Subject: Small running humanoid for our dealers

We make teaching and research robots and sell them through dealers to universities and schools. They keep asking for a small two-legged humanoid that can run as well as walk. We expect to sell 200 a year.

It should look like a child of about 1.2 m, and in its shoes it must stay under 1.35 m. With its arms down it must be no wider than 550 mm, to pass between lab benches. Two people lift it out of a car, so we want 30 kg ready to run. It wears ordinary children's running shoes, size EU 31.

It must run at 2.5 m/s on a dry track or hall floor, at 5 to 35 °C, never in rain. The legs must also step sideways and turn. The arms swing, reach and push, with 1 kg at the end of each. It needs no fingers, and the head and waist may be stiff.

Our chargers are for 48 V. Count on a mean draw of 250 W, and give us 1.2 hours on a charge. The supply must stay below 60 V DC even when the robot brakes hard, so that it counts as extra-low voltage. Users change the battery without tools. A button on its back and the radio remote must each cut the motors' power.

Please fit two of our depth cameras, one looking ahead and one at the ground. They are 90 x 25 x 25 mm, with two M3 threads 45 mm apart in the back and two in the underside. Labs hang the robot from a gantry by two M6 eye bolts high on its back.

Dealers do the repairs and hold the spares, so no more than five sizes of motor, please. The robot should cost us under 9,000 euros to build.

---

**What a running step asks of each joint**

My list of pieces already adds up to about 33 kg, a tenth over the target, so I size the joints for 33 kg, or 324 N. For a running step I take 2.8 times that, 907 N on one foot.

I give each leg five joints (hip yaw, roll and pitch, knee, ankle) and each arm four. That makes 18 drives. A waist or neck joint would add mass that nobody has asked for.

The knee sets the largest drive. With a 208 mm thigh and a 280 mm shin bent to 90 degrees, the knee stands 167 mm off the line from hip to ankle. A one-legged squat then takes 324 x 0.167 = 54 N m. A running step at 40 degrees of bend has an 82 mm lever and takes 74 N m. I choose 50 N m rated and 150 N m peak: the deep one-legged squat is a short exercise, not a resting pose. Hip pitch gets the same drive, so dealers stock one unit for four joints.

At 2.5 m/s the leg sweeps back at about 2.5 / 0.544 = 4.6 rad/s, or 263 degrees a second. The hip and knee drives reach 840, which leaves a factor of three for throwing the leg forward.

**Gears meant to take a landing**

The hip and knee drives have one planetary stage: sun 12, planets 48, ring 108, which gives 10:1. The motor's 15.6 N m becomes 15.6 x 10 x 0.97 = 151 N m. A 36:1 reducer would allow a smaller motor, but the same rotor would feel 13 times as heavy to the landing foot (36² / 10²). Strain-wave gears in every joint would eat too much of the 9,000 euros. So I buy frameless motors and bearings and cut these gears in case-hardened 16MnCr5, with ring gears in 42CrMo4. At peak each sun mesh carries 15.6 / 0.0048 / 3 = 1.08 kN. The teeth's root and flank stresses, with shock and uneven sharing, must be worked out before release.

The arms see less shock, and the ankle's drive must be small enough for the shin, so there a bought two-stage 36:1 reducer is the cheaper answer. Four motor sizes cover all 18 joints.

**Three hip axes clear of the folded leg**

The obvious hip has an upright yaw axis and a level roll axis, with the roll drive straight behind the hip. That drive, 114 mm across, would hang 57 mm below the hip axis, where the folded shin comes up. I tilt both axes by 45 degrees. The lowest edge of the roll drive is then 37 mm above the hip axis, and the pelvis still stands almost over the legs. The price is that a plain turn of the foot mixes yaw and roll, which the controller must sort out.

The tilt also shares the load. On one leg, some 25 kg of body and free leg hangs about 130 mm to the side: 32 N m. Each of the two drives takes cos 45 of it, 23 N m, or 63 N m in a running step. One medium drive of 30 N m rated and 90 N m peak serves both.

Every hip and knee drive turns in a 60 x 76 x 8 crossed roller bearing, good for 390 N m static. The worst is the roll bearing: the pitch drive's 150 N m plus 907 N at 74 mm makes about 217 N m. The yaw link is bent across its plane by that same pitch torque, so its ring and neck are 15 mm thick, but 12 beside the flange's screws.

**Keeping the knee's motor off the knee**

The knee motor alone weighs 0.58 kg, and I don't want to swing it at the end of the thigh. It sits outboard of the thigh on the hip axis, opposite the pitch drive, and works the knee by a crank and rod with equal 45 mm levers. Over both knee drives the robot is 420 mm wide, inside the limit.

A rod loses leverage near dead centre. I set the levers so that straight (0) and fully bent (135 degrees) are both 22.5 degrees from it. The arm there is 45 x sin 22.5 = 17.2 mm, and full peak torque would put 8.7 kN in the rod. Its eyes have 4 mm of 7075 on each side of the bearing, 10 mm thick: 8,700 / 80 = 109 MPa. That is a mean; notch, press fit and fatigue are still to be reckoned in. The 10 x 14 mm shank buckles near 19 kN. A tie plate puts the crank pin in double shear, and posts in the thigh stop the shin's lever 3 degrees past straight.

The ankle drive sits high on the shin and works a second rod on 27 mm levers. Standing on the ball of one foot, 62 mm ahead of the ankle, takes 324 x 0.062 = 20 N m. A running step takes 56. The drive gives 21 and 60. Only 5 and 7% over an estimated mass and step, that isn't proven: both must be measured, and the ankle motor enlarged if they come out higher.

**Arms**

With the arm level, 1 kg at 399 mm needs 3.9 N m, and about 2.3 kg of arm at half that reach adds 4.5. The small drives give 12 rated and 34 peak. At shoulder pitch and arm yaw all that follows hangs on one bearing, so those have a 30 x 55 x 10 crossed roller. Shoulder roll and elbow are forks with a second bearing. Both arms use the same pieces.

**How 200 a year shapes the pieces**

At 200 sets, casting tools for thighs and shins wouldn't pay. They are milled from 7075 as two halves, pocketed from the seam to 2.5 mm side walls, with corners for an 8 mm cutter. The torso's plates above the hip plate are 6061. Drive housings are turned. Shells and 14 of the 18 drive covers are moulded in PC-ABS, which asks for even walls and draft. The fork caps, cable cups and harness ducts are printed in PA12.

**Leads, battery and braking**

The drives have no hollow shafts, so each leg's harness crosses the hip outside, in clipped loops of 170, 150 and 220 mm at yaw, roll and pitch. The shoulder cable is a ribbon of six turns in a closed cup.

The battery holds 48 V x 7 Ah = 336 Wh. When the joints brake, a chopper burns the surplus in two resistors from 57.7 V.

**Building and mending it**

The yaw drives go into the pelvis first, then the hip plate with the torso frame, boards and shoulders. Each hip is built outward to the thigh's inner half. The shin and foot are hung in the outer half on the bench, and the thigh is closed round them. Arms, shells, head and battery follow. A leg drive's cover comes off without loosening the rotor, but the yaw drives' boards can only be reached with the torso lifted off.

**Check against the brief**

- Height: met, 1,214 mm in shoes against 1,350.
- Width: met, 2 x (210 + 48) = 516 mm against 550, with the hands hung just outside the knee drives. Hung straight, 474 mm over the elbows, they would hit those drives, and only the controller prevents it.
- Mass: missed, about 33 kg against 30. I know no cheap way to shed 3 kg: may it stay at 33, or shall I rework the legs and drives, at a higher price?
- Shoes: the foot is 191 x 78 mm; fit to be tried in an EU 31.
- Speed: to be tested; joint speed allows it.
- Sideways steps and turning: hip roll reaches 35 degrees out and hip yaw 80 each way, which together turn the foot 45 degrees outward; to be tested.
- 5 to 35 °C: to be tested. At the hot end I estimate 110 °C at the small drives' transistors.
- 1 kg at each arm: met, 8.4 N m against 12. The arms end in rubber balls that grip nothing, so the load must be strapped on.
- 48 V chargers: met, the battery is 48 V.
- Running time: 336 / 250 = 1.3 hours by calculation; to be tested.
- Below 60 V: set at 57.7 V; to be tested under hard braking.
- Battery without tools: met, one thumb screw.
- Stops: button and radio contact lie in series, and either opens the motors' supply; to be tested. No joint has a brake, so the robot folds when stopped; that saves mass, but 33 kg may land on someone. So the leg drivers must short their motors' windings when the supply is cut, to let the legs sink slowly. The robot can still tip over, which stays open: may the manual keep people 3 m away while it runs, since at 2.5 m/s it can land farther off than its own height? That supply feeds the drivers too, so a capacitor on each board, shut off from controller and encoders, must feed the lower transistors' gates alone and keep them on: 470 µF that may fall from 8 to 6 V at 0.1 mA last 470 x 2 / 100 = 9 s. How slowly the legs sink, and whether they are down by then, is to be tried on the gantry.
- Cameras: met, one in the collar tilted 15 degrees down, one under the chest tilted 45.
- Gantry: two M6 posts, each carrying 162 N across its axis; to be proof-loaded. That is at rest; the proof load must cover a fall caught by one post.
- Motor sizes: met, four.
- Cost: not costed; every piece must be priced for 200 sets and the sum held against 9,000 euros. Shared drives, bought arm reducers and identical arms serve it.

The piece I watch most is the yaw link: I estimate 390 MPa by its neck screws at the pitch drive's peak, against a yield of 503, still to be tested. That is a factor of only 1.3, a miss, and a break throws the robot down. The neck must be thickened in the middle, where the screws' heads leave room, to reach 1.5 with a running step's 907 N added to that torque, and its fatigue life worked out; this adds mass. Also, with the legs straight, about 15 degrees of inward hip yaw bring one foot against the other, and only the controller prevents it.

The model that follows doesn't have the thicker yaw link, the shorting or its capacitors yet. I hold back its release for these, for the stresses in the gears' teeth and the knee rod, for the measured load on the ankle, for the trial of the shorted windings and for the posts' proof load.

design.py (build123d, millimetres) builds the pieces and their assembly, and ends with product, the parts list, where each made piece names the folder of its shop programs. Its other words: bodies: what moves as one, the first standing still; joins: how the copies of a body hold; joints: a tree, each at 0 in the pose drawn; loops: pins that close a linkage; couples: gears, screws, belts and cables; cables: drawn only; order: each copy with the way it comes from, and how far; show: about six seconds of the product at work; yearly: how many are made in a year; spec: the ratings, loads, sizes and flows of such a product; drives: what moves each axis; tools: tool points with their payload; balances: it walks, flies, swims or balances; tolerances: datums, sizes and fits that matter, by piece. Part 1 of 5:

FILE: design.py
import functools
import math
from bisect import bisect
from collections import defaultdict
from itertools import accumulate
from types import SimpleNamespace

from build123d import *


# ---- Skeleton, standing straight on bare feet: x to its left, y to its back, z up
HIP_X, HIP_Z, HIP_TILT = 94, 530, 45
YAW_BACK, YAW_SEAT = 103, 93  # along the roll axis to the yaw axis, and along that to the yaw drive's seat
LEG_X, THIGH, SHIN, ANKLE_AHEAD, ANKLE_HEIGHT = 118, 208, 280, 16, 42
KNEE_LEVER, KNEE_LEVER_ANGLE = 45, 112.5  # as far from dead centre straight as fully bent
ANKLE_LEVER, ANKLE_DRIVE_DOWN = 27, 66
SHOULDER_X, SHOULDER_Z, SHOULDER_TILT, SHOULDER_SEAT = 170, 938, 10, 38
ARM_OUT, UPPER_ARM, FOREARM = 29, 173, 226
RANGE = {"hip yaw": (-80, 80), "hip roll": (-30, 35), "hip pitch": (-120, 40), "knee": (0, 135), "ankle": (-45, 45),
         "shoulder pitch": (-150, 150), "shoulder roll": (-10, 120), "arm yaw": (-90, 90), "elbow": (0, 120)}  # the controller's limits; knee, shoulder pitch, arm yaw and the hip's backswing have stops behind them, the others none
STRIDE = {"hip yaw": (0, 4), "hip roll": (5, -5), "hip pitch": (-56, 11), "knee": (88, 18), "ankle": (-5, -29),
          "shoulder pitch": (37, 5), "shoulder roll": (26, 19), "arm yaw": (2, -16), "elbow": (57, 70)}

# ---- Fits and screws
PLAY, TIGHT, LEAD = 0.04, 0.02, 0.5  # a pilot's clearance, the interference of dowels and needle cups, a lead-in chamfer
PITCH = {2: 0.4, 2.5: 0.45, 3: 0.5, 4: 0.7, 5: 0.8, 6: 1}
CLEAR = {2: 2.4, 2.5: 2.9, 3: 3.4, 4: 4.5, 5: 5.5, 6: 6.6}
CAP_HEAD = {2: 3.8, 2.5: 4.5, 3: 5.5, 4: 7, 5: 8.5}
COUNTERBORE = {2: 4.4, 3: 6.2, 4: 7.7, 5: 9.2}
SOCKET = {2: 1.5, 2.5: 2, 3: 2.5, 4: 3, 5: 4, 6: 5}
SUNK_HEAD = 2.24  # ISO 10642, times the thread's diameter
INSERT_D, INSERT_LENGTH = 4, 6
CUTTER_R = 4.2  # inside corners of milled pockets
DRAFT, SHUT_OFF = 1, 3  # degrees, on moulded walls and in their windows
INNER_R, ROOT_R = 0.5, 0.3  # the radius of a moulding's inside corners, and of the roots of its bosses and ribs, in walls

# ---- Drives: z = 0 is the seat, the output points along +z
NOSE, OUTPUT_FACE, SEAT_PLATE, SHIM = 9, 14, 12, 0.2
OUTPUT_BEARING, RING_PROUD = (60, 76, 8), 0.5  # CRBS 608 V UU, sealed: 11.7 kN or 390 N m static. Its outer ring stands proud of the housing, so that the shim bears on it alone
HUB_BACK, THRUST, END_PLAY, CARRIER_THICK, POST_SCREW = -3, 0.5, 0.1, 3, 4
GEAR_FRONT = HUB_BACK - THRUST - END_PLAY
SUN_TEETH, PLANET_TEETH, RING_TEETH, SHIFT, BACKLASH = 12, 48, 108, 0.3, 0.04
LEG_RATIO, SMALL_RATIO = 1 + RING_TEETH / SUN_TEETH, 36
PLANET_ANGLES, POST_ANGLES, OUTPUT_ANGLES, WEB_ANGLES = (0, 120, 240), (60, 180, 300), range(30, 360, 60), [k * 360 / 7 for k in range(7)]
ROTOR_BEARING, WHEEL_BEARING, CHEEK_BEARING = (6, 13, 5), (2, 5, 2.5), (17, 26, 5)  # 686, MR52, 6803
BEARING_FIT = 0.014  # the interference of a bearing's ring: N7 in a bore, m5 on a hub
PIN_EDGE, PIN_HEAD, NEEDLE_PLAY = 0.3, (2, 3), 0.006  # the ground pins' chamfer; what a planet pin's head adds to its diameter, and its height; the least clearance of the planets' needles: G6 on h5
ROTOR_BEARING_SEAT, SLIDING_SEAT, ROTOR_JOURNAL = (ROTOR_BEARING[1] - BEARING_FIT) / 2, (ROTOR_BEARING[1] + BEARING_FIT) / 2, (ROTOR_BEARING[0] + BEARING_FIT / 2) / 2
SHIELD_FLANGE, SHIELD_SPIGOT, REAR_BEARING, LEDGE, LEDGE_GAP = 2, 3, 1.5, 2.5, 35
CUP_FLOOR, CUP_WEB, CUP_HUB, GEAR_COVER = 7, 3, (16, 2), 1.2
RING_RIM, RING_FLANGE, RING_SCALLOP = 3.2, 2, (9, 10)  # the ring gear's rim under its teeth, and its rear flange; the width of the scallops between its screws, and the degrees that their ends keep from a screw
# The rotor's pinion and its wheel differ by a tooth, so that their two magnets' angles repeat only after 33 turns: 330 degrees of an arm's joint
ENCODER_MODULE, PINION_TEETH, WHEEL_TEETH, ENCODER_GEARS, PINION_STEM = 0.4, 32, 33, (-2.5, -0.6), (3, 4)
ROTOR_MAGNET, WHEEL_MAGNET = (4, 2), (3, 1.5)
LEG_DRIVE = dict(small=False, bearing=OUTPUT_BEARING, out_r=24, out_screw=5, mount_screw=4, mount_angles=[22.5 + 45 * k for k in range(8)], winding=3, magnets=4, shield_boss=22, shield_floor=0, wheel_angle=90,
                 board_d=68, board_t=1.6, ledge_d=57, board_screw=2.5, board_r=30.5, board_angles=(60, 115, 245, 300), cover_screw=3, cover_angles=range(45, 360, 90), shield_angles=(90, 210, 330),
                 phase_r=44, phase_angles=(-16, 0, 16), phase_hole=4.5, phase_drill=3, cover_depth=14, cover_floor=3, speed=840)
LARGE = SimpleNamespace(name="Large", od=124, neck=108, stator=112, bore=87, core=-23.5, stack=20, back=-47, module=0.8, width=14, nose=84, ring=103, ring_span=(-6, -15), needle=(8, 11, 13), web=(11.8, 8.6),
                        mount_r=48, ribs=(), scallop=(13, 8.5), swell=0.01, rated=50, peak=150, **LEG_DRIVE)
MEDIUM = SimpleNamespace(name="Medium", od=106, neck=100, stator=96, bore=74, core=-20.5, stack=16, back=-40, module=0.7, width=11, nose=80, ring=93, ring_span=(-5, -13), needle=(6, 9, 10), web=(10.2, 7.4),
                         mount_r=43, ribs=(-12.5, -16, -19.5), scallop=None, swell=0, rated=30, peak=90, **LEG_DRIVE)
SMALL_DRIVE = dict(small=True, core=-26.5, winding=2, magnets=2.5, shield_boss=16.2, shield_floor=1, wheel_angle=115, board_d=46, board_t=1.2, ledge_d=35, board_screw=2, board_r=20, board_angles=(90, 270),
                   cover_screw=2, cover_angles=(0, 120, 240), shield_angles=(90, 270), phase_angles=(-20, 0, 20), phase_hole=3.6, phase_drill=1.6, phase_r=20, cover_depth=13, cover_floor=5,
                   front=0, mount_screw=3, mount_engaged=7, speed=600)
SMALL = SimpleNamespace(name="Small", housing="Small housing", gearbox="Reducer", od=56, stator=48, bore=32, stack=10, back=-40, hub_holes=(8.2, 5.5), bearing=(30, 41, 5), reducer=45, reducer_front=-7.5, boss=34.5, lip=5,
                        mount_r=25, mount_angles=range(45, 360, 90), out_r=10.5, out_screw=4, rated=12, peak=34, **SMALL_DRIVE)
# The ankle's: 21 N m holds the robot on the ball of one foot, and 60 N m takes a running step of 2.8 times its weight there
ANKLE_MOTOR = SimpleNamespace(name="Ankle", housing="Ankle housing", gearbox="Ankle reducer", od=62, stator=54, bore=38, stack=12, back=-42, hub_holes=(10, 7), bearing=(40, 51, 5), reducer=51, reducer_front=-6.5, boss=44.5, lip=3,
                              mount_r=28.2, mount_angles=LEG_DRIVE["mount_angles"], out_r=14.5, out_screw=5, rated=21, peak=60, **SMALL_DRIVE)
# At shoulder pitch and arm yaw the arm hangs on one bearing, a CRBH 3010 A UU: 8.4 kN or 178 N m static. It sits in the link, ahead of a housing that has no nose
OVERHUNG = SimpleNamespace(**{**vars(SMALL), "housing": "Short housing", "front": SMALL.reducer_front, "bearing": (30, 55, 10), "boss": 36.5, "lip": 8,
                              "mount_screw": 2.5, "mount_engaged": 5.5, "mount_r": 24.6, "mount_angles": LEG_DRIVE["mount_angles"]})
RING_THREAD, RING_BORE, RING_HOLES = (56, 0.75), 44, (25, 2.5)  # the ring that clamps its outer ring; the radius and diameter of the holes for a pin spanner
SMALL_FACE, REDUCER_BACK, OUTPUT_BACK = 2, -24, -11
ROLL_CLOCK, PITCH_CLOCK, KNEE_CLOCK, ANKLE_CLOCK = 135, 135, 225, 270  # the turn of each drive on its seat, which aims its cable window
LEG_SOCKETS, SMALL_SOCKETS = (-24, 7.5), (21, 149)  # mouths of the harness's sockets, in and out: x and y; radius and angle
ANKLE_SOCKET = (33, 90)  # the fused outlet of the leg drivers, which the knees' use: radius and angle
CLAMP_X = -46  # where the harness is gripped on the end shield
DRUM_D, DRUM_FACE_D, DRUM_BEVEL, DRUM_STEP, ROLL_COVER_D, ANKLE_CAP_D, COVER_WALL, BOSS_WALL = 135, 96, 8, 1, 114, 68, 1.8, 1.2
CAP_HOOD = (38.5, 10)  # the lobe over the ankle's cable: its reach and its radius

# ---- Hips
GUARD_IN, GUARD_OUT, GUARD_SPAN, PELVIS_RIM, HIP_PLATE_AT, HIP_PLATE = 53.5, 62, 76, 12, 54.5, 6
GUARD_SCREW_R, GUARD_ANGLES, GUARD_DOWELS, GUARD_SHORT_SCREWS = 57, (-72, -36, 0, 36, 72), (-54, 54), (-63.5, 63.5)
GUARD_FLUTES = [(-26, -10), (10, 26)]  # on the inside, between the screws
POST_D, HIP_POSTS = 11, [(x, y) for x in (-31, 31) for y in (-18, 38)]
LEG_CABLE_HOLES = [(-12, 10), (12, 10)]
LINK_FLANGE, LINK_NECK, LINK_RIB = 8, 26, (10.5, 12)  # the neck's half width; half width and radius of the blend from neck to flange
LINK_DRAINS = (168, 192)
YAW_FLANGE, ROLL_FLANGE, LINK_SCREW = 68, 74, 20  # the links' flanges, and the length of their screws
YAW_FACING = 3  # what the yaw link is thicker by on its front, since the hip's pitch torque bends it across its plane
THIGH_RELIEF, RELIEF_ANGLE, PELVIS_BEVEL = -52.8, 20, (2.5, 6)  # under the pelvis, where the raised or spread thigh passes
P_CLIP, CLIP_REACH, CLIP_TAB, CLIP_SCREW = (6.5, 11.5, 9), (11, 6), 1, (3, 6)  # its bore, outside and width; from its screw to the harness, sideways and up
PELVIS_CLIPS, PELVIS_CLIP_TURN = [(x, y) for x, y in HIP_POSTS if y < 0], 10  # under the front posts
YAW_LINK_CLIPS, YAW_CLIP_TURN, ROLL_LINK_CLIP = (60, 90), 15, 33  # on the links' rims, in degrees from the neck
HIP_LUG = (74.5, 40.5)  # the roll link's stop: its radius, and where it ends, in degrees from the neck
SERVICE_LOOP = {"hip yaw": 170, "hip roll": 150, "hip pitch": 220}  # the harness's free length across each joint, from hold to hold
CAMERA, CAMERA_SCREWS, LOW_CAMERA_Y = (90, 25, 25), 45, -43.5

# ---- Thigh: origin on the hip axis in the seam, X back, Y up, Z outward
THIGH_TOP_R, LEG_WALL, THIGH_FLOOR, THIGH_DISC, THIGH_LEDGE, THIGH_HUB = 71.5, 2.5, 18, 10, -47, (124, 15.25)
PITCH_FACE = HIP_X - SEAT_PLATE / 2 + OUTPUT_FACE - LEG_X
KNEE_SEAT, COLLAR_END, COLLAR_R, ROD_THICK, ROD_GAP = 30, 57, 68, 10, 5.5
THIGH_OUTLINE = [(0, 0, THIGH_TOP_R), (-33, -198, 27), (0, -THIGH, 17), (206.5, -175, -190)]
THIGH_ROWS = [(-80, -80, 80, -50, 36, 6, 0), (30, -78, 76, -50, 36, 6, 0), (60, -73, 62, -47, 36, 5.5, 0), (92, -70, 41, -42, 35.5, 4.5, 0), (130, -68, 26, -38, 35, 4.2, 0),
              (175, -65, 20, -35, 34, 4.2, 0), (205, -64, 21, -33, 33, 4.5, 0), (232, -62, 21, -29, 29, 4.5, 0)]
THIGH_SCREWS, THIGH_DOWELS = [(-61, -98), (-58.5, -152), (28, -93), (12.5, -140)], [(-60, -125), (54.5, -38)]
THIGH_TOP_SCREWS = (65, (20, 90, 160))
OUTER_STEPS = [(LEG_WALL, -225, 25), (5, -225, 27.5), (10, -208, 30), (16, -195, 31), (16, -145, 32)]  # pockets that follow the skin: side wall, lower end and depth
INNER_STEPS = [(LEG_WALL, -225, 26), (7, -225, 29), (13, -195, 31), (LEG_WALL, -105, 32), (7, -135, 32.5), (16, -165, 33), (16, -135, 35), (7, -85, 37), (16, -105, 37.5), (16, -85, 40)]
FLARE_STEP, FLARE_POCKET = (88, 35.5), 41  # under the collar's flare: the radius and depth of a step, and the depth of the pocket in it
THIGH_CABLE = (61, 0)  # radius and angle
THIGH_CLIP = (40, 23)  # on the rim: its angle, and how far from the seam
KNEE_PIN, ROD_PIN, LUG_OUT, KNEE_NEEDLE, KNEE_EYE = (12, 50), 26, 16.9, (12, 16, 10), 12
TIE, KNEE_TIE_FLOOR, KNEE_CENTRE_PIN = 4.76, 10.75, 37  # the plate that ties a crank's pin to its centre pin; the floor under it; that pin's length
TIE_PLAY = 0.1  # of the tie on each pin, which takes up the scatter of their distance
KNEE_STOP = (12, 3)  # the post that the shin's lever meets, and how many degrees past straight

# ---- Shin: origin on the knee axis in the seam, X back, Y up, Z outward
ANKLE_DRIVE, ANKLE = (-ANKLE_AHEAD, -ANKLE_DRIVE_DOWN), (-ANKLE_AHEAD, -SHIN)
SHIN_OUTLINE = [(*ANKLE_DRIVE, 39), (-44, -16, -10), (-60, -24, 4), (150, -150, 202), (*ANKLE, 16), (270, -215, -273)]
SHIN_ROWS = [(12, -69, 29, -15, 15, 5, 0), (22, -68.5, 29, -22.5, 22.5, 5, 0), (32, -68, 29, -28, 28, 5, 0), (45, -67, 29, -30, 30, 5, 0), (90, -63, 26, -30, 30, 5, 0), (125, -59, 15, -28.5, 28.5, 5, 0), (172, -55, 5, -26.5, 26.5, 5.5, 0),
             (235, -46, 3, -24.5, 24.5, 6, 0), (302, -38, 6, -22.5, 22.5, 6, 0)]
SHIN_BOSS, SHIN_FLOOR, FORK_GAP, FORK_FROM, FORK_FACE = 38, 20, 12.5, -243, 21.5
SHIN_STEPS = [(LEG_WALL, -34, -238, 22), (5, -66, -214, 23), (5, -66, -172, 24), (7, -66, -148, 25), (10, -66, -118, 26.5)]  # pockets that follow the skin: side wall, upper and lower end, and depth
TIE_STEPS = [(80, 28), (70, 33)]  # round the ankle's crank, in the inner half: diameter and depth
SHIN_SCREWS, SHIN_DOWELS = [(-56, -34), (9, -104), (-5, -165), (-9.5, -212)], [(18.3, -58), (3, -134)]
SHIN_CABLE = (ANKLE_DRIVE[0], ANKLE_DRIVE[1] + 30.5)  # the channel above the ankle's drive
ANKLE_ROD_Z, ANKLE_ROD_THICK, ANKLE_ROD_WIDTH, ANKLE_ROD_EYE, ANKLE_EYE, ANKLE_PIN = -15, 7.5, (12, 16), 11, 10, 10
ROD_JOINT = (8, 16, 8, 5, 13)  # GE 8 C, 15.6 kN static: bore, outside, the widths of inner and outer ring, and the ball
CHEEK_HOLE = (3.4, 24)  # its diameter, and its height over the ankle
ANKLE_TAIL, ANKLE_PIN_HEAD = 8, (18, 1.5, 8, 3)  # the pin's clamped end; its head's flange and thickness, and the width and height of its flats
ROD_SIDE, ANKLE_TIE_FLOOR, ANKLE_CRANK_PINS, CRANK_NEEDLE = ROD_JOINT[2] / 2 + THRUST + 0.05, 24.8, (23, 35), (10, 14, 10)

# ---- Foot: origin on the floor under the ankle, X back, Y across, Z up
SOLE, FOOT_PLATE, FOOT_WAIST, SHOE_SOLE, SHOE_RIM, SHOE_EDGE = 5, 4.76, 24, 14, 9, 5
FOOT_OUTLINE = [(34, 0, 28), (-62, 5, 34), (-104, 0, 25), (-62, -5, 34)]
FOOT_ROWS = [(-134, -34, 34, -16, 16, 2.6, 0), (-100, -42, 42, -37, 37, 2.6, 0), (-60, -45, 45, -51, 51, 2.8, 0), (-10, -42, 42, -55, 55, 3, 0), (40, -37, 37, -52, 52, 3, 0), (66, -32, 32, -36, 36, 3, 0)]
FOOT_INNER_R = 1.5  # in the cover's inside corners
BLOCK_HALF, BLOCK_SCREWS = 11.4, [(x, y) for x in (-30, 8) for y in (-6, 6)]
BLOCK_PIN_WELL, BLOCK_WASHER = (10.4, 3), (4.3, 9, 0.8)  # for the screws at both ends of the rod's pin

# ---- Arm: forks have their origin on their axis, Y up the arm, Z along the axis
BARREL_R, BARREL_HALF, CHEEK_IN, CHEEK_OUT, CHEEK_CAP, CHEEK_WELL, SWING_R = 31, 29, 30, 36.5, 1.5, (29, 32), 33
ARM_D, SLEEVE_TOP, SLEEVE_END, SPIGOT = 63, 41, 112, 9
SLEEVE_CHANNEL, TWIST_ROOM = (29.8, 7), (23, 9, 27)  # reach and width of the cable channel; radius, width and depth of the groove in which it twists
ELBOW_NECK, TWIST_MOUTH, MOUTH_CORNER = 8, 29.9, 0.9  # the straight length of the elbow housing's neck; the radius of the groove's mouth in it, and of that one's corners
STOP_PAST, STOP_GAP, STOP_IN = 3, 0.5, RING_THREAD[0] / 2 + 0.1  # stop lugs: the degrees past the range at which they meet; on the arm, the gap at their ends, and the radius that lets the clamp ring by
PITCH_LUG, YAW_LUG = (30, 4), (70, 7)  # on the shoulder plate and the arm sleeve: degrees and height
SHOULDER_ROWS = [(-36, -36, 36, -52, 26, 3, -2), (-20, -40, 40, -52, 48, 2.9, 0), (-3, -41, 41, -50, 58.5, 2.8, 3), (14, -40, 40, -44, 60.5, 2.7, 8), (26, -37, 37, -30, 60.5, 2.4, 15),
                 (35, -33, 33, -11, 60.5, 2.1, 24), (SLEEVE_TOP, -31.5, 31.5, -2.5, 60.5, 2, ARM_OUT)]
SHOULDER_SCREWS, SLEEVE_ANGLES = [(51, -27), (44, -1)], range(45, 360, 90)
FORK_END, TUBE_END, TUBE_D, TUBE_SPIGOT, BALL_D, BALL_SPIGOT, BALL_SOCKET = 60, 190, (40, 24), (35, 16), 48, 16, 3.5
TUBE_SOCKET, TUBE_BORES = 26, [(31, 102), (28, 125), (25, 148), (22, 172), (20, 184)]  # diameters, and where they end
FOREARM_ROWS = [(-32, -32, 32, -33, 33, 3, 0), (-18, -37, 37, -39, 39, 3.2, 0), (5, -38, 38, -40, 40, 3.2, 0), (28, -33, 33, -38, 38, 3, 0), (46, -26, 26, -31, 31, 2.4, 0), (FORK_END, -21, 21, -21.5, 21.5, 2, 0)]
FOREARM_SCREWS = [(-5, -52), (5, -52)]

# ---- Torso frame
SIDE_X, SIDE_Y, FRAME_PLATE, SHELF_Z, DECK_Z, DECK, BEAM_Y, BEAM_TOP, NECK_PLATE = 76, 48, 8, 758, 850, 6, 30, 944, 5
SIDE_FOOT_SCREWS, SHELF_SCREWS, DECK_SCREWS, BEAM_SCREWS, NECK_SCREWS = (4, 26, 48), (-12, 30), (-20, 0, 20), (-44, 0, 44), (-26, 26)
SHOULDER_RIM, PITCH_SUNK, BEAM_END_SCREWS = 4.5, 10, (-9, 9)  # the shells' rim outside the shoulder's seat, and the pitch drive's seat inside it
SHOULDER_PLATE_D, SHOULDER_FLANGE, SHOULDER_BARREL = 81, (-9.5, -4.5), 60  # in the pitch drive's z
CUP_BORE, CUP_WALL, RIBBON_SLOT, RIBBON_TURNS = 78, 1.3, 14, 6  # the cup in which the arm's ribbon cable is coiled round that barrel
NECK_POST, NECK_POST_SCREWS, HEAD_SCREWS, RADIO_Z = (36, 1150), (-11, 11), (1095, 1135), 1115
COLLAR_SCREWS, BRACKET_SCREWS, BRACKET, BRACKET_R = (1000, 1014), [(-12, -16), (12, -16)], (56, 2.28), 2.5
BATTERY, BATTERY_BACK = (148, 100, 85), 68
LIFTING_POSTS, LIFTING_POST = [(x, 934) for x in (-92, 92)], (16, 22)  # for the M6 eye bolts of a gantry
BRAKE_RESISTOR, BRAKE_HOLES = (-33, 763), [(-10.7, 19.85), (10.7, -19.85)]  # on each side plate: y and z; the holes of an HS50
BRAKE_BODY, BRAKE_TERMINALS, THERMAL_SWITCH = (14.2, 49.1, 14.8), 72.5, (3.6, 20, 7.3)
LOW_OUTLETS = {"thermal switch": 12, "leg bus": 19.1, "leg": 30, "brake": 47}  # sockets along the power board's lower edge
RADIO_OUTLET, EDGE_OUTLETS = -51, {"arm": 17, "arm bus": 5.5, "button": -2.5, "computer": -15}  # on its upper edge, and up its sides
POWER_BOARD, BOARDS_Z, BOARD_HOLES, BOARD_SPACER = (136, 70), 899, [(x, y) for x in (-59, 59) for y in (-30, 30)], 5
COMPUTER, FAN_SEAT, FAN, FAN_HOLES = (128, 70, 22), 19, (40, 10), [(x, y) for x in (-16, 16) for y in (-16, 16)]
IMU_HOLES, SOCKET_HOLES, SPEAKER_HOLES = [(-14, 0), (14, 0)], [(-22, -39), (22, -39)], [(-24, 30), (24, 30)]

# ---- Shells: rows of (z, x from, x to, y from, y to, fullness, y of the widest line)
SHELL, GUSSET, SEAM_GAP, COLLAR_Z, COLLAR_CORNER, SHELL_JOINT, BOSS_FLOOR = 2.5, 1.1, 0.3, 952, 22, -22, 3
TORSO_ROWS = [(645, -116, 116, -81, 64, 5, 0), (672, -118, 118, -81, 64, 5, 0), (702, -119, 119, -68, 63, 5, 0), (738, -120, 120, -63, 61, 5, 0), (790, -120, 120, -69, 66, 5, 0),
              (850, -122, 122, -76, 71, 5, 0), (892, -126, 126, -80, 76, 4.6, 0), (925, -128, 128, -75, 74, 4.2, 0), (952, -127, 127, -63, 66, 3.6, 0), (972, -120, 120, -52, 57, 3, 0),
              (986, -99, 99, -43, 50, 2.6, 0), (998, -69, 69, -36, 45, 2.3, 0), (1010, -52, 52, -31, 40, 2.2, 0), (1028, -45, 45, -29, 35, 2.2, 0), (1055, -44, 44, -29, 32, 2.2, 0),
              (1082, -47, 47, -29, 37, 2.2, 0), (1112, -44, 44, -29, 44, 2.2, 0)]
SWELLING_ROWS = [(-50, -58, 58, -80, 42, 2.2, -10), (-27, -57, 57, -76, 44, 2.2, -8), (-16, -52, 52, -61, 44.5, 2.1, -4), (-6, -47, 47, -49, 44.5, 2, -1), (6, -44.5, 44.5, -44.5, 44.5, 2, 0)]
HEAD_ROWS = [(1021, -58, 58, -86, 4, 2.3), (1090, -69.5, 69.5, -91, 40, 2.35), (1115, -72.5, 72.5, -91, 57, 2.4), (1140, -72.5, 72.5, -90, 62, 2.4), (1200, -70.5, 70.5, -87, 61, 2.4)]  # widest at the visor's rim
VISOR_AT, VISOR_LEAN, VISOR_WALL, CHIN, CROWN = (0, -46, 1112), 8, 2, 32, 44
VISOR_MAGNET, VISOR_MAGNETS, MAGNET_PROUD = (6, 3), [(-49, 1060), (49, 1060), (0, 1184)], 1
TOP_CAMERA, TOP_CAMERA_TILT = (0, -51, 971), 15
# The camera's swelling runs out into the collar: how far ahead, its room beside, under and over the camera, its corners, and what its lean adds to its wall
POD_ROWS = [(72, 0.5, 16, 7.5, 7, 1), (59, 1.8, 16.3, 11.6, 9.5, 1.05), (48, 7, 16.6, 15.2, 13, 1.2), (37, 15, 16.9, 18.8, 16, 1.25), (25, 24, 17.3, 22, 18.5, 1.25)]
SHELL_SCREWS = [(side * x, z) for side in (-1, 1) for x, z in ((107, 775), (101, 868))]
BACK_SCREWS = [(x, z) for x in (-SIDE_X - FRAME_PLATE / 2, SIDE_X + FRAME_PLATE / 2) for z in (772, 836)]
MICROPHONE, CAPSULE, CAPSULE_FLOOR = (-45, -38), (9.7, 5), 2  # it listens downward, through a hole in the shelf
BUTTONS, BUTTON_Y = [(-82, 884), (82, 884)], 66

RISING = (Align.CENTER, Align.CENTER, Align.MIN)
DOWN_THE_LIMB = Plane((0, 0, 0), (0, -1, 0), (0, 0, 1))
UP_THE_BODY = Plane((0, 0, 0), (0, 0, 1), (0, 1, 0))
TURN_OVER = Rot(180, 0, 0)


# ======== Sketches and features

def polar(r, angle):
    return r * math.cos(math.radians(angle)), r * math.sin(math.radians(angle))


def ring_of(r, angles):
    return [polar(r, a) for a in angles]


def frame(origin, x_dir, z_dir):
    return Plane(origin, x_dir, z_dir).location


def half_section(*corners):
    """Half the section of a round piece, from corners (r, z) or (r, z, chamfer)."""
    corners = [c for c, after in zip(corners, corners[1:] + corners[:1]) if c[:2] != after[:2]]
    points = []
    for before, here, after in zip(corners[-1:] + corners[:-1], corners, corners[1:] + corners[:1]):
        p = Vector(here[:2])
        points += [p + (Vector(q[:2]) - p).normalized() * here[2] for q in (before, after)] if len(here) == 3 else [p]
    with BuildSketch(Plane.XZ) as section:
        Polygon(*[(p.X, p.Y) for p in points], align=None)
    return section.sketch


def outline(*corners):
    """A polygon from corners (x, y) or (x, y, radius)."""
    with BuildSketch() as sketch:
        Polygon(*[c[:2] for c in corners], align=None)
        for c in corners:
            if len(c) == 3:
                fillet(sketch.vertices().sort_by_distance((*c[:2], 0))[0], c[2])
    return sketch.sketch


def rounded_section(*corners):
    """Half the section of a round moulding, from corners (r, z) or (r, z, radius)."""
    return Plane.XZ * outline(*corners)


def belt(*circles):
    """The outline that runs anticlockwise round circles (x, y, r); it is hollow where r is negative."""
    runs = []
    for (x0, y0, r0), (x1, y1, r1) in zip(circles, circles[1:] + circles[:1]):
        out = math.degrees(math.atan2(y1 - y0, x1 - x0) - math.acos((r0 - r1) / math.hypot(x1 - x0, y1 - y0)))
        runs.append((Vector(x0, y0) + polar(r0, out), Vector(x1, y1) + polar(r1, out), out))
    with BuildSketch() as sketch:
        with BuildLine():
            for (x, y, r), (_, arrive, a), (leave, end, b) in zip(circles, runs[-1:] + runs[:-1], runs):
                sweep = (b - a) % 360 if r > 0 else -((a - b) % 360)
                ThreePointArc(arrive, Vector(x, y) + polar(r, a + sweep / 2), leave)
                Line(leave, end)
        make_face()
    return sketch.sketch


def grown(circles, by):
    return [(x, y, r + by) for x, y, r in circles]


def slab(x0, x1, y0, y1, r=0):
    return outline(*[(x, y, r) if r else (x, y) for x, y in ((x0, y0), (x1, y0), (x1, y1), (x0, y1))])


def disc(d, at=(0, 0)):
    with BuildSketch() as sketch:
        with Locations(at):
            Circle(d / 2)
    return sketch.sketch


def blended(base, others, mode, r=CUTTER_R):
    """Two outlines joined or cut, with a cutter's radius in each corner that this makes."""
    with BuildSketch() as sketch:
        add(base)
        add(others, mode=mode)
        old = [v.center() for shape in (base, *others) for v in shape.vertices()]
        new = [v for v in sketch.vertices() if min((v.center() - p).length for p in old) > 1e-4]
        fillet(new, r)
    return sketch.sketch


def milled(pocket_outline, r=CUTTER_R):
    """A pocket's outline with a cutter's radius in each inside corner."""
    with BuildSketch() as sketch:
        add(pocket_outline)
        face = sketch.face()
        inside_corner = lambda v: sum(face.is_inside(v.center() + polar(0.05, a + 0.3)) for a in range(0, 360, 10)) < 17
        fillet([v for v in sketch.vertices() if inside_corner(v)], r)
    return sketch.sketch


def reached(room, r=CUTTER_R):
    """As much of an outline as a cutter reaches: narrow places are left standing."""
    with BuildSketch() as sketch:
        add(room)
        offset(amount=-r)
        offset(amount=r)
    return sketch.sketch


def arc_slot(r, start, end, width):
    with BuildSketch() as sketch:
        SlotArc(Edge.make_three_point_arc(polar(r, start), polar(r, (start + end) / 2), polar(r, end)), width)
    return sketch.sketch


def sector(r, span, middle=0):
    with BuildSketch() as sketch:
        with BuildLine():
            rim = CenterArc((0, 0), r, middle - span / 2, span)
            Polyline(rim @ 1, (0, 0), rim @ 0)
        make_face()
    return sketch.sketch


def pad(sketch, z0, z1, mode=Mode.ADD, at=Location()):
    extrude(at * Pos(0, 0, min(z0, z1)) * sketch, amount=abs(z1 - z0), dir=Plane(at).z_dir, mode=mode)


def pocket(sketch, z0, z1, at=Location()):
    pad(sketch, z0, z1, Mode.SUBTRACT, at)


def drafted(sketch, z0, z1, taper, at=Location()):
    """A solid that has this outline at z0 and widens toward z1."""
    with BuildPart() as part:
        extrude(Pos(0, 0, z0) * sketch, amount=abs(z1 - z0), dir=(0, 0, z1 - z0), taper=-taper)
    return at * part.part


def bored(at, points, *corners):
    """Round holes of one half section, at points of a face."""
    with BuildPart(mode=Mode.PRIVATE) as tool:
        revolve(half_section(*corners), Axis.Z)
    add([at * Pos(*p) * tool.part for p in points], mode=Mode.SUBTRACT)


def holes(at, points, d, depth, lead=0):
    """Holes that go down from a face, with a lead-in if they fit."""
    mouth = [(d / 2, -lead), (d / 2 + lead, 0)] if lead else [(d / 2, 0)]
    bored(at, points, (0, 0), (0, -depth), (d / 2, -depth), *mouth)


def tapped(at, points, m, engaged):
    """Blind threads, with room under the screw for the tap's lead."""
    holes(at, points, m, engaged + 3.5 * PITCH[m])


def counterbored(at, points, m, grip, above):
    """Holes for cap screws whose heads bear on the face."""
    bored(at, points, (0, above), (0, -grip), (CLEAR[m] / 2, -grip), (CLEAR[m] / 2, 0), (COUNTERBORE[m] / 2, 0), (COUNTERBORE[m] / 2, above))


def countersunk(at, points, m, grip):
    head, r = SUNK_HEAD * m / 2, CLEAR[m] / 2
    bored(at, points, (0, 0), (0, -grip), (r, -grip), (r, r - head), (head, 0))


def corners_of(room):
    """The sharp outside edges of a room, which become the inside corners of the moulding round it."""
    faces, found = defaultdict(list), []
    for face in room.faces():
        for edge in face.edges():
            faces[edge].append((face, edge))
    for (a, edge), (b, _) in (pair for pair in faces.values() if len(pair) == 2):
        if a.normal_at(edge @ 0.5).cross(b.normal_at(edge @ 0.5)).dot(edge % 0.5) > 0.1:
            found.append(edge)
    return found


def level(z, side=1):
    """The face at z that looks up, or down if side is -1. Looking down, its y is turned round."""
    return Pos(0, 0, z) if side > 0 else Pos(0, 0, z) * TURN_OVER


def rim_face(r, angle, z=0):
    """The face that looks outward from a rim round Z. Its x points along -Z."""
    return Rot(0, 0, angle) * frame((r, 0, z), (0, 0, -1), (1, 0, 0))


def seen(points, side):
    return [(x, y * side) for x, y in points]


def gear_outline(module, teeth, shift, thinned, tip, root, first=0):
    """Involute teeth of 20 degrees, between the radii root and tip; the first tooth's middle lies at that angle."""
    pressure = math.radians(20)
    base = module * teeth / 2 * math.cos(pressure)
    involute = lambda a: math.tan(a) - a
    at_base = (math.pi / 2 + 2 * shift * math.tan(pressure) - thinned / module) / teeth + involute(pressure)
    flank = [(r, math.degrees(at_base - involute(math.acos(min(base / r, 1))))) for r in (root, (max(root, base) + tip) / 2 if root > base else (base + module * teeth / 2) / 2, tip)]
    edges = []
    for k in range(teeth):
        middle = first + 360 * k / teeth
        rise, fall = [polar(r, middle - a) for r, a in flank], [polar(r, middle + a) for r, a in flank[::-1]]
        edges += [Edge.make_three_point_arc(*rise), Edge.make_line(rise[2], fall[0]), Edge.make_three_point_arc(*fall), Edge.make_line(fall[2], polar(root, middle + 360 / teeth - flank[0][1]))]
    return Face(Wire(edges))


# ======== Flowing bodies

def cross_section(x, y0, y1, z0, z1, n, mid, draft):
    """The outline across X at x: y0 to y1 wide at height mid, z0 to z1 high. n: 2 an ellipse, 3 full, 6 nearly square."""
    y, half, edges = (y0 + y1) / 2, (y1 - y0) / 2, []
    for high in (z1 - mid, z0 - mid):
        turns = [k * math.pi / 400 for k in range(401)]
        rises, lean = [abs(math.sin(t)) ** (2 / n) if 0 < k < 400 else 0 for k, t in enumerate(turns)], math.tan(math.radians(draft))
        fine = [Vector(x, y + (half - lean * abs(high) * rise) * math.copysign(abs(math.cos(t)) ** (2 / n), math.cos(t)), mid + high * rise) for t, rise in zip(turns, rises)]
        run = [0, *accumulate((b - a).length for a, b in zip(fine, fine[1:]))]
        spots = [(bisect(run, s := run[-1] * k / 12) - 1, s) for k in range(1, 12)]
        points = [fine[0], *(fine[i] + (fine[i + 1] - fine[i]) * ((s - run[i]) / (run[i + 1] - run[i])) for i, s in spots), fine[-1]]
        ways = [Vector(0, -lean * abs(high), way * high).normalized() * (run[-1] / 12) for way in (1, -1)]
        edges.append(Edge.make_spline(points, ways, parameters=list(range(13)), scale=False))
    return Wire(edges)


def domed(row, after, depth):
    """Rows that close an end over depth, and run smoothly on toward the row after."""
    rows = []
    for f in (0.06, 0.12, 0.2, 0.3, 0.4, 0.5, 0.6, 0.7, 0.8, 0.87, 0.93, 0.97, 0.99, 1):
        short = depth * math.sqrt(1 - f * f)
        y0, y1, z0, z1, n, mid = (a - (b - a) * short / (after[0] - row[0] - depth) for a, b in zip(row[1:], after[1:]))
        y = (y0 + y1) / 2
        rows.append((row[0] + depth - short, y + (y0 - y) * f, y + (y1 - y) * f, mid + (z0 - mid) * f, mid + (z1 - mid) * f, n, mid))
    return rows


def even(rows, fine):
    """Rows at even steps, on curves that pass through the given ones and never overshoot them."""
    steps = [math.hypot(b[0] - a[0], max(abs(v - u) for u, v in zip(a[1:5], b[1:5]))) for a, b in zip(rows, rows[1:])]
    rates = [[(v - u) / h for u, v in zip(a, b)] for a, b, h in zip(rows, rows[1:], steps)]
    slopes = [rates[0], *([2 * p * q / (p + q) if p * q > 0 else 0 for p, q in zip(a, b)] for a, b in zip(rates, rates[1:])), rates[-1]]
    out, count = [], min(max(round(sum(steps) / (8 if fine else 13)), 14), 42)
    for i in range(count):
        s, k = i * sum(steps) / (count - 1), 0
        while k < len(steps) - 1 and s > steps[k]:
            s, k = s - steps[k], k + 1
        t, h = s / steps[k], steps[k]
        out.append([(1 + 2 * t) * (1 - t) ** 2 * a + t * (1 - t) ** 2 * h * p + t * t * (3 - 2 * t) * b + t * t * (t - 1) * h * q for a, b, p, q in zip(rows[k], rows[k + 1], slopes[k], slopes[k + 1])])
    return out


def body(rows, wall=0.0, start=0, end=0, at=Plane.XY, draft=0):
    """A smooth solid along X through rows; start and end are the depths of domes. With wall: the room inside, which runs past an open end."""
    if wall:
        slope = lambda k, i: (rows[min(k + 1, len(rows) - 1)][i] - rows[max(k - 1, 0)][i]) / (rows[min(k + 1, len(rows) - 1)][0] - rows[max(k - 1, 0)][0])
        rows = [(r[0], *(r[i] + wall * math.hypot(1, slope(k, i)) * (1 if i % 2 else -1) for i in range(1, 5)), *r[5:]) for k, r in enumerate(rows)]
    for way, dome in ((1, start), (-1, end)):
        first, *rest = rows[::way]
        first = (first[0] + way * (wall if dome else -bool(wall)), *first[1:])
        rows = ((domed(first, rest[0], way * (dome - wall)) if dome else [first]) + rest)[::way]
    return Solid.make_loft([at * cross_section(*r, draft) for r in even(rows, start or end)])


def flare(top_r, top, knee, foot):
    """A flat top that runs out in a hollow curve through knee to foot, as a half section."""
    with BuildSketch(Plane.XZ) as sketch:
        with BuildLine():
            ThreePointArc((top_r, top), knee, foot)
            Polyline(foot, (foot[0], 0), (0, 0), (0, top), (top_r, top))
        make_face()
    return sketch.sketch


def mirrored(piece):
    with BuildPart() as part:
        add(piece)
        mirror(about=Plane.XZ, mode=Mode.REPLACE)
    return part.part


# ======== The two faces of a drive, cut into the links

def drive_seat(d, at, facing=0):
    """Pilot, screw holes, and the lip that clamps the output bearing's outer ring, in the plate that a drive is bolted to. facing: what that plate is thicker by at its screws."""
    points = ring_of(d.mount_r, d.mount_angles)
    if d.small:
        holes(at * level(d.lip), [(0, 0)], d.boss + 2.5, d.lip)
        countersunk(at * level(d.lip), points, d.mount_screw, d.lip)
    else:
        holes(at * level(0, -1), [(0, 0)], d.nose, NOSE + SHIM, LEAD)
        holes(at * level(SEAT_PLATE), [(0, 0)], d.bearing[0] + 10, SEAT_PLATE)
        if d is LARGE:
            counterbored(at * level(SEAT_PLATE - 5), points, d.mount_screw, SEAT_PLATE - 5, 5)
        else:
            countersunk(at * level(SEAT_PLATE + facing), points, d.mount_screw, SEAT_PLATE + facing)


def drive_boss(d, at, reach):
    """The boss of a driven link, with its pilot and dowel holes; at lies on the output face. Its rim clamps the bearing's inner ring."""
    rim, deep = (d.boss, SMALL_FACE) if d.small else (d.bearing[0] + 6, OUTPUT_FACE - NOSE - SHIM)
    pad(disc(rim), -deep, reach, at=at)
    holes(at * level(-deep, -1), [(0, 0)], d.bearing[0] + PLAY, deep, LEAD)
    if not d.small:
        holes(at * level(0, -1), planet_places(d), d.needle[0] + PIN_HEAD[0] + 0.1, PIN_HEAD[1] + 0.3)


def overhung_seat():
    """Corners of a half section in the drive's z: the clamp ring's thread and its run-out, the bearing's seat, and the flange that the housing is screwed to."""
    d, (thread, pitch) = OVERHUNG, RING_THREAD
    seat, half, crest, flange = (d.bearing[1] - BEARING_FIT) / 2, d.bearing[2] / 2, thread / 2 - 0.4, RING_BORE / 2 - 0.5
    return [(thread / 2, d.lip), (thread / 2, half - 0.2), (crest, half - 0.6), (crest, half - 2 * pitch), (seat, half - 2 * pitch - 0.3), (seat, -half), (flange, -half), (flange, d.front), (d.od / 2, d.front)]


def overhung_screws(at):
    """The face under the bearing's outer ring, and the screws in it."""
    return at * level(-OVERHUNG.bearing[2] / 2), ring_of(OVERHUNG.mount_r, OVERHUNG.mount_angles), OVERHUNG.mount_screw


OVERHUNG_FLANGE = -OVERHUNG.front - OVERHUNG.bearing[2] / 2


def overhung_boss(at, reach):
    """The spigot of an overhung link, which meets the output inside the bearing; at lies on the output face. Its shoulder clamps the inner ring, through a shim."""
    r, shoulder, rim = (OVERHUNG.bearing[0] - PLAY) / 2, OVERHUNG.bearing[2] / 2 - SMALL_FACE + SHIM, OVERHUNG.boss / 2
    with BuildPart(mode=Mode.PRIVATE) as boss:
        revolve(half_section((0, 0), (r, 0, 0.3), (r, shoulder), (rim, shoulder), (rim, reach), (0, reach)), Axis.Z)
    add(at * boss.part)


def race_pin(d, length):
    """Hardened and ground to h5. Its chamfers are short, so that it bears nearly to its ends."""
    return pin(d, length, PIN_EDGE)


def race_pin_hole(d):
    """Reamed so that such a pin is tight at all limits."""
    return d - 0.03


def output_screws(d):
    return ring_of(d.out_r, OUTPUT_ANGLES)


def planet_r(d):
    return d.module * (SUN_TEETH + PLANET_TEETH) / 2


def rim_r(d):
    return (d.od + d.stator) / 4


def board_z(d):
    return d.back - SHIELD_FLANGE - LEDGE


def planet_places(d):
    return ring_of(planet_r(d), PLANET_ANGLES)


def planet_tip(d):
    return d.module * (PLANET_TEETH / 2 + 1 - SHIFT)


def carrier_z(d):
    """The end of the hub's posts, on which the carrier plate lies."""
    return GEAR_FRONT - d.width - END_PLAY - THRUST


def carrier_r(d):
    return planet_r(d) + 8.5


def post_screws(d):
    return ring_of(carrier_r(d) - 5, POST_ANGLES)


def wheel_place(d):
    return polar(ENCODER_MODULE * (PINION_TEETH + WHEEL_TEETH) / 2, d.wheel_angle)


def rotor_seat(d):
    return d.bore - 1 - 2 * d.magnets

# ======== Hip and knee drives

def housing_blank(d):
    lip, seat, nose, neck, waist = d.bearing[0] / 2 + 5, (d.bearing[1] - BEARING_FIT) / 2, (d.nose - PLAY) / 2, d.neck / 2, d.stator / 2 + 2
    relief, floor, sweep = max(d.ring / 2 + 0.5, d.stator / 2 - 2), NOSE - d.bearing[2], planet_r(d) + planet_tip(d) + 0.6
    ribs = [corner for z in d.ribs for corner in ((neck, z + 1.5), (neck - 1, z - 0.3), (neck, z - 1))] or [(neck, d.core + 8), (waist, d.core + 4)]
    with BuildPart() as part:
        revolve(half_section((lip, HUB_BACK), (lip, floor), (seat, floor), (seat, NOSE - RING_PROUD, LEAD), (nose, NOSE - RING_PROUD, LEAD), (nose, 0), (neck, 0, LEAD), *ribs, (waist, d.back + 15), (d.od / 2, d.back + 11.5),
                             (d.od / 2, d.back), (d.stator / 2, d.back, LEAD), (d.stator / 2, d.core), (relief, d.core), (relief, d.core + 3.5), (d.ring / 2, d.core + 4.5), (d.ring / 2, d.ring_span[0]),
                             (sweep, d.ring_span[0]), (sweep, HUB_BACK)), Axis.Z)
    return part.part


def drive_housing(d):
    """The large one's rear rim is left only round its screws. scallop: the cut's width, and the degrees that its ends keep from a screw."""
    screw_angles = sorted([*d.cover_angles, *d.shield_angles])
    with BuildPart() as part:
        add(housing_blank(d))
        for a, b in zip(screw_angles, screw_angles[1:] + [screw_angles[0] + 360]):
            if d.scallop and b - a > 3 * d.scallop[1]:
                width, keep = d.scallop
                pocket(arc_slot(d.stator / 2 + 2.1 + width / 2, a + keep, b - keep, width), d.back, d.back + 15)
        holes(level(0), ring_of(d.mount_r, d.mount_angles), CLEAR[d.mount_screw], -d.ring_span[0])
        tapped(level(d.back, -1), seen(ring_of(rim_r(d), screw_angles), -1), d.cover_screw, 7)
    return part.part


def hub_blank(d):
    """The bearing's seat is turned smaller by what the planet pins swell it."""
    r, shoulder, seat, width = (d.bearing[0] + BEARING_FIT - d.swell) / 2, NOSE - d.bearing[2], ROTOR_BEARING_SEAT, ROTOR_BEARING[2]
    well, rim, posts, floor = min(d.out_r - 6, planet_r(d) - 5), d.bearing[0] / 2 + 2.5, planet_r(d) - 2, HUB_BACK + width + 1.5
    with BuildPart() as part:
        revolve(half_section((5, floor), (well, floor), (well, OUTPUT_FACE), (r, OUTPUT_FACE, LEAD), (r, shoulder), (rim, shoulder), (rim, HUB_BACK), (carrier_r(d), HUB_BACK), (carrier_r(d), carrier_z(d)),
                             (posts, carrier_z(d)), (posts, HUB_BACK), (seat, HUB_BACK, LEAD), (seat, HUB_BACK + width), (5, HUB_BACK + width)), Axis.Z)
    return part.part


def output_hub(d):
    """Output flange and planet carrier in one, with a post between each two planets. Its threads open into the gear case: with a screw out, they take the grease gun."""
    with BuildPart() as part:
        add(hub_blank(d))
        for p in planet_places(d):
            pocket(disc(2 * planet_tip(d) + 1.2, p), HUB_BACK, carrier_z(d))
        holes(level(OUTPUT_FACE), output_screws(d), d.out_screw, OUTPUT_FACE - HUB_BACK)
        holes(level(OUTPUT_FACE), planet_places(d), d.needle[0] - TIGHT, OUTPUT_FACE - HUB_BACK, 0.3)  # H6: 0.005 to 0.02 tight
        tapped(level(carrier_z(d), -1), post_screws(d), POST_SCREW, 7.5)
    return part.part


def planet_pin(d):
    """The needles' inner race, ground to h5; z = 0 on the output face. Its head is the link's dowel, and is shut in between link and hub."""
    r, end, (more, high) = d.needle[0] / 2, carrier_z(d) - CARRIER_THICK - OUTPUT_FACE, PIN_HEAD
    with BuildPart() as part:
        revolve(half_section((0, end), (r, end, PIN_EDGE), (r, 0), (r + more / 2, 0), (r + more / 2, high, PIN_EDGE), (0, high)), Axis.Z)
    return part.part


def planet_bore(d):
    return d.needle[1] + NEEDLE_PLAY


def sun_outline(d, cut_back=0, thinned=BACKLASH):
    m = d.module
    tip, root = m * (SUN_TEETH / 2 + 1 + SHIFT), m * (SUN_TEETH / 2 - 1.25 + SHIFT)
    return gear_outline(m, SUN_TEETH, SHIFT, thinned, tip, root) & disc(2 * (tip - cut_back)) if cut_back else gear_outline(m, SUN_TEETH, SHIFT, thinned, tip, root)


def shaft_end(d):
    """The rear journal, as corners of a half section, with the hole of the encoder's pinion."""
    end, (stem, deep) = d.back + REAR_BEARING, PINION_STEM
    return (ROTOR_JOURNAL, end + ROTOR_BEARING[2]), (ROTOR_JOURNAL, end, 0.3), (stem / 2, end), (stem / 2, end + deep + 0.5), (0, end + deep + 0.5)


def sun_blank(d):
    """The sun's teeth run on as the spline of the rotor cup, turned down for a shoulder."""
    r, width, tip = ROTOR_JOURNAL, ROTOR_BEARING[2], d.module * (SUN_TEETH / 2 + 1 + SHIFT)
    cup, spline_end, collar = d.core + CUP_HUB[1], d.core - CUP_FLOOR, 3.5
    with BuildPart() as part:
        revolve(half_section((0, HUB_BACK + width), (r, HUB_BACK + width, 0.3), (r, HUB_BACK), (collar, HUB_BACK), (collar, GEAR_FRONT), (tip, GEAR_FRONT, LEAD), (tip, cup), (tip - 0.5, cup), (tip - 0.5, spline_end, 0.3),
                             (collar, spline_end), (collar, d.back + REAR_BEARING + width), *shaft_end(d)), Axis.Z)
    return part.part


def sun_shaft(d):
    with BuildPart() as part:
        add(sun_blank(d))
        pocket(disc(20) - sun_outline(d), HUB_BACK, d.core - CUP_FLOOR - 1)
    return part.part


def planet_blank(d):
    """Its hardened bore is the needles' outer race."""
    tip, bore, half = planet_tip(d), planet_bore(d) / 2, d.width / 2
    with BuildPart() as part:
        revolve(half_section((bore, half, 0.3), (tip, half), (tip, -half), (bore, -half, 0.3)), Axis.Z)
        holes(level(half), ring_of(d.web[0], WEB_ANGLES), d.web[1], d.width)
    return part.part


def planet(d):
    m = d.module
    with BuildPart() as part:
        add(planet_blank(d))
        pad(gear_outline(m, PLANET_TEETH, -SHIFT, BACKLASH, planet_tip(d) + 0.05, m * (PLANET_TEETH / 2 - 1.25 - SHIFT)), -d.width, d.width, Mode.INTERSECT)
    return part.part


def ring_spaces(d):
    m = d.module
    return gear_outline(m, RING_TEETH, -SHIFT, -BACKLASH, m * (RING_TEETH / 2 + 1.25 - SHIFT), m * (RING_TEETH / 2 - 1 - SHIFT), 180 / RING_TEETH)


def ring_blank(d):
    """Narrower than the planets, since a hollow flank bears more, and centred on them."""
    bore, r, (front, back) = d.module * (RING_TEETH / 2 - 1 - SHIFT) - 0.2, (d.ring - PLAY) / 2, d.ring_span
    with BuildPart() as part:
        revolve(half_section((bore, front), (r, front, LEAD), (r, back), (bore, back)), Axis.Z)
        holes(level(front), ring_of(d.mount_r, d.mount_angles), d.mount_screw, front - back)
    return part.part


def ring_body(d):
    """Its rim is left full only round the screws, and in the flange that carries the gear cover."""
    (width, keep), (front, back), root = RING_SCALLOP, d.ring_span, d.module * (RING_TEETH / 2 + 1.25 - SHIFT)
    with BuildPart() as part:
        add(ring_blank(d))
        for angle in d.mount_angles:
            pocket(arc_slot(root + RING_RIM + width / 2, angle + keep, angle + 360 / len(d.mount_angles) - keep, width), front, back + RING_FLANGE)
    return part.part


def ring_gear(d):
    with BuildPart() as part:
        add(ring_body(d))
        pocket(ring_spaces(d), 0, d.core)
    return part.part


def carrier_plate(d):
    """Closes the carrier's cage; z = 0 lies on the posts."""
    with BuildPart() as part:
        pad(disc(2 * carrier_r(d)) - disc(2 * planet_r(d) - 16), 0, -CARRIER_THICK)
        holes(level(0), planet_places(d), d.needle[0] + TIGHT, CARRIER_THICK, 0.3)
        countersunk(level(-CARRIER_THICK, -1), post_screws(d), POST_SCREW, CARRIER_THICK)
    return part.part


def gear_cover_line(d):
    """The gear cover's inside, from its bore to its rim."""
    dish, flange, r, rim = carrier_z(d) - CARRIER_THICK - 0.5, GEAR_FRONT - d.width - 0.6, carrier_r(d) + 0.6, (d.ring - 0.3) / 2 - GEAR_COVER
    return [(CUP_HUB[0] / 2 + 0.3, dish), (r, dish), (r + 2.5, flange), (rim - 0.1, flange), (rim, d.ring_span[1])]


def gear_cover(d):
    """Keeps the gears' grease out of the motor: its rim is bonded to the ring gear, and its bore is a gap seal round the rotor cup's hub."""
    inside, wall = gear_cover_line(d), GEAR_COVER
    outside = [(r + dr * wall, z + dz * wall) for (r, z), (dr, dz) in zip(inside, ((0, -1), (0.5, -1), (0.5, -1), (1, -1), (1, 0)))]
    bent = lambda line, *radii: [line[0], *[(*corner, r * wall) for corner, r in zip(line[1:-1], radii)], line[-1]]
    with BuildPart() as part:
        revolve(rounded_section(*bent(inside, INNER_R, INNER_R + 1, INNER_R), *bent(outside, INNER_R + 1, INNER_R, INNER_R + 1)[::-1]), Axis.Z)
    return part.part


def cup_vents(d):
    return ring_of(round(0.31 * rotor_seat(d)), OUTPUT_ANGLES), round(0.25 * rotor_seat(d))


def cup_blank(d):
    r, (hub, proud), bore, back = (rotor_seat(d) - PLAY) / 2, CUP_HUB, d.module * (SUN_TEETH / 2 - 1.25 + SHIFT), d.core - d.stack
    floor = d.core - CUP_FLOOR
    with BuildPart() as part:
        revolve(half_section((bore, d.core + proud), (hub / 2, d.core + proud, 0.3), (hub / 2, floor + CUP_WEB, 1), (r, floor + CUP_WEB, LEAD), (r, back), (r + 1.5, back), (r + 1.5, back - 1), (r - 1.5, back - 1),
                             (r - 1.5, floor), (bore, floor)), Axis.Z)
        holes(level(floor + CUP_WEB), *cup_vents(d), CUP_WEB)
    return part.part


def cup_spline(d):
    m = d.module
    return gear_outline(m, SUN_TEETH, SHIFT, -0.06, m * (SUN_TEETH / 2 + 1 + SHIFT) - 0.45, m * (SUN_TEETH / 2 - 0.9 + SHIFT))


def rotor_cup(d):
    with BuildPart() as part:
        add(cup_blank(d))
        pocket(cup_spline(d), 0, d.back)
    return part.part


def shield_blank(d):
    """z = 0 lies on the housing. The rear bearing slides in its seat, on a wave washer."""
    seat, top, spigot, face, ledge = SLIDING_SEAT, REAR_BEARING + ROTOR_BEARING[2], (d.stator - PLAY) / 2, -SHIELD_FLANGE, (d.board_d + 1) / 2
    with BuildPart() as part:
        revolve(half_section((4.5, face), (4.5, REAR_BEARING - 0.5), (seat, REAR_BEARING - 0.5), (seat, top, LEAD), (seat + 2, top), (seat + 2, SHIELD_SPIGOT), (spigot, SHIELD_SPIGOT, 0.3), (spigot, 0), (d.od / 2 - 0.1, 0),
                             (d.od / 2 - 0.1, face), (ledge, face), (ledge, face - LEDGE, 0.3), (d.ledge_d / 2, face - LEDGE), (d.ledge_d / 2, face)), Axis.Z)
    return part.part


def end_shield(d):
    """Carries the rotor's rear bearing, the encoder's wheel, and on its ledge the driver board, which it cools."""
    face, top, wheel, room = -SHIELD_FLANGE, -SHIELD_FLANGE - LEDGE, wheel_place(d), ENCODER_MODULE * (WHEEL_TEETH / 2 + 1) + 0.5
    with BuildPart() as part:
        add(shield_blank(d))
        pocket(disc(d.stator - 3) - disc(2 * d.shield_boss), d.shield_floor, SHIELD_SPIGOT)
        pocket(belt((0, 0, room), (*wheel, room)), top, ENCODER_GEARS[1] + 0.3)
        holes(level(SHIELD_SPIGOT), [wheel], WHEEL_BEARING[1] - TIGHT / 2, SHIELD_SPIGOT - face, 0.2)
        holes(level(0), ring_of(rim_r(d), [*d.cover_angles, *d.shield_angles]), d.cover_screw + 0.2, SHIELD_FLANGE)
        holes(level(d.shield_floor), ring_of(d.board_r, d.board_angles), d.board_screw, d.shield_floor - top)
        holes(level(d.shield_floor), ring_of(d.phase_r, d.phase_angles), d.phase_hole, d.shield_floor - top)
        if not d.small:
            pocket(slab(-d.od, d.od, -LEDGE_GAP / 2, LEDGE_GAP / 2), face, top)  # room for the sockets' pins and the gate drivers
    return part.part


def encoder_blank(teeth, magnet, hub, stem):
    """Brass, which holds its magnet clear of the steel; z = 0 as on the end shield. hub: its diameter and its end; stem: its diameter and length."""
    (face, back), tip, seat = ENCODER_GEARS, ENCODER_MODULE * (teeth / 2 + 1), magnet[0] / 2 + 0.05
    with BuildPart() as part:
        revolve(half_section((0, face + magnet[1]), (seat, face + magnet[1]), (seat, face), (tip, face), (tip, back), (hub[0] / 2, back), (hub[0] / 2, hub[1]), (stem[0] / 2, hub[1]),
                             (stem[0] / 2, hub[1] + stem[1], 0.2), (0, hub[1] + stem[1])), Axis.Z)
    return part.part


def encoder_gear(teeth, *sizes):
    with BuildPart() as part:
        add(encoder_blank(teeth, *sizes))
        pad(gear_outline(ENCODER_MODULE, teeth, 0, BACKLASH, ENCODER_MODULE * (teeth / 2 + 1) + 0.05, ENCODER_MODULE * (teeth / 2 - 1.25)), -10, 10, Mode.INTERSECT)
    return part.part


ENCODER_PINION = (PINION_TEETH, ROTOR_MAGNET, (ROTOR_BEARING[0] - 0.2, REAR_BEARING), (PINION_STEM[0] - PLAY, PINION_STEM[1]))
ENCODER_WHEEL = (WHEEL_TEETH, WHEEL_MAGNET, (WHEEL_BEARING[0] + 0.8, SHIELD_SPIGOT - WHEEL_BEARING[2]), (WHEEL_BEARING[0] + BEARING_FIT / 2, WHEEL_BEARING[2]))


def make_encoder_pinion():
    return encoder_gear(*ENCODER_PINION)


def make_encoder_wheel():
    return encoder_gear(*ENCODER_WHEEL)


def board_outline(d):
    """The leg drivers have a tab over the winding, into which its leads are soldered."""
    return disc(d.board_d) if d.small else belt((0, 0, d.board_d / 2), *[(*p, 6.5) for p in ring_of(d.phase_r - 2.5, d.phase_angles)])


def driver_board(d):
    with BuildPart() as part:
        pad(board_outline(d), 0, d.board_t)
        holes(level(d.board_t), ring_of(d.board_r, d.board_angles), d.board_screw + 0.2, d.board_t)
        holes(level(d.board_t), ring_of(d.phase_r, d.phase_angles), d.phase_drill, d.board_t)
    return part.part


def cover_form(d, across, face, bevel, skirt, wall=0.0):
    """The cover's outside, or the room that lies a wall inside it, whose corners are round."""
    end, r, radius = d.back - d.cover_depth + wall, across / 2 - wall, INNER_R * COVER_WALL
    shoulder, bend, step = r - (skirt - end + wall - bevel) * math.tan(math.radians(DRAFT)), [radius] * bool(wall), face / 2 - 1.5
    middle = [(0, end - DRUM_STEP), (step - 0.75 * wall, end - DRUM_STEP, *bend), (step + DRUM_STEP * math.tan(math.radians(15)), end, *[radius] * (not wall))] if across == DRUM_D else [(0, end)]
    edge = [(shoulder, end, bevel)] if wall and bevel < 3 else [(face / 2 - 0.3 * wall, end, *bend), (shoulder, end + bevel - 0.3 * wall, *bend)]
    with BuildPart() as part:
        revolve(rounded_section(*middle, *edge, (r, skirt), (0, skirt)), Axis.Z)
        if across == ANKLE_CAP_D:
            reach, lobe = CAP_HOOD
            hood = drafted(belt((lobe - reach, 0, lobe - wall), (0, 0, r - 1)), skirt, end + bevel + 0.5, -DRAFT)
            add(hood.fillet(radius, hood.faces().sort_by()[0].edges()) if wall else hood)
    return part.part


def cover_openings(d, across, face, *_):
    """The screws' wells and holes, and the window of the harness; the ankle's comes from inside the shin."""
    r, end, seat, well = across / 2, d.back - d.cover_depth - 2, d.back - SHIELD_FLANGE, COUNTERBORE[d.cover_screw] / 2
    wells = belt((rim_r(d), 0, well), (r + 5, 0, well)) if across < d.od + 4 else disc(2 * well, (rim_r(d), 0))
    window = slab(-r - 3, 4, -14, 14, 3) if d.small else slab(-r - 3, -min(r - 8, face / 2 + 3), -13, 13, 2)
    with BuildPart() as part:
        for angle in d.cover_angles:
            add(drafted(wells, seat - d.cover_floor, end, DRAFT, Rot(0, 0, angle)))
            add(drafted(disc(CLEAR[d.cover_screw], polar(rim_r(d), angle)), seat, seat - d.cover_floor, DRAFT))
        if across != ANKLE_CAP_D:
            add(drafted(window, seat - (3 if d.small else 2), end, SHUT_OFF))
    return part.part


def cover_notches(d, across, *_):
    """Room for the heads of the end shield's screws, in a cover that stands on the shield."""
    seat, half = d.back - SHIELD_FLANGE, COUNTERBORE[d.cover_screw] / 2
    return [drafted(slab(rim_r(d) - half, across / 2 + 2, -half, half), seat - d.cover_screw - 0.3, seat + 1, SHUT_OFF, Rot(0, 0, angle)) for angle in d.shield_angles if across < d.od + 4]
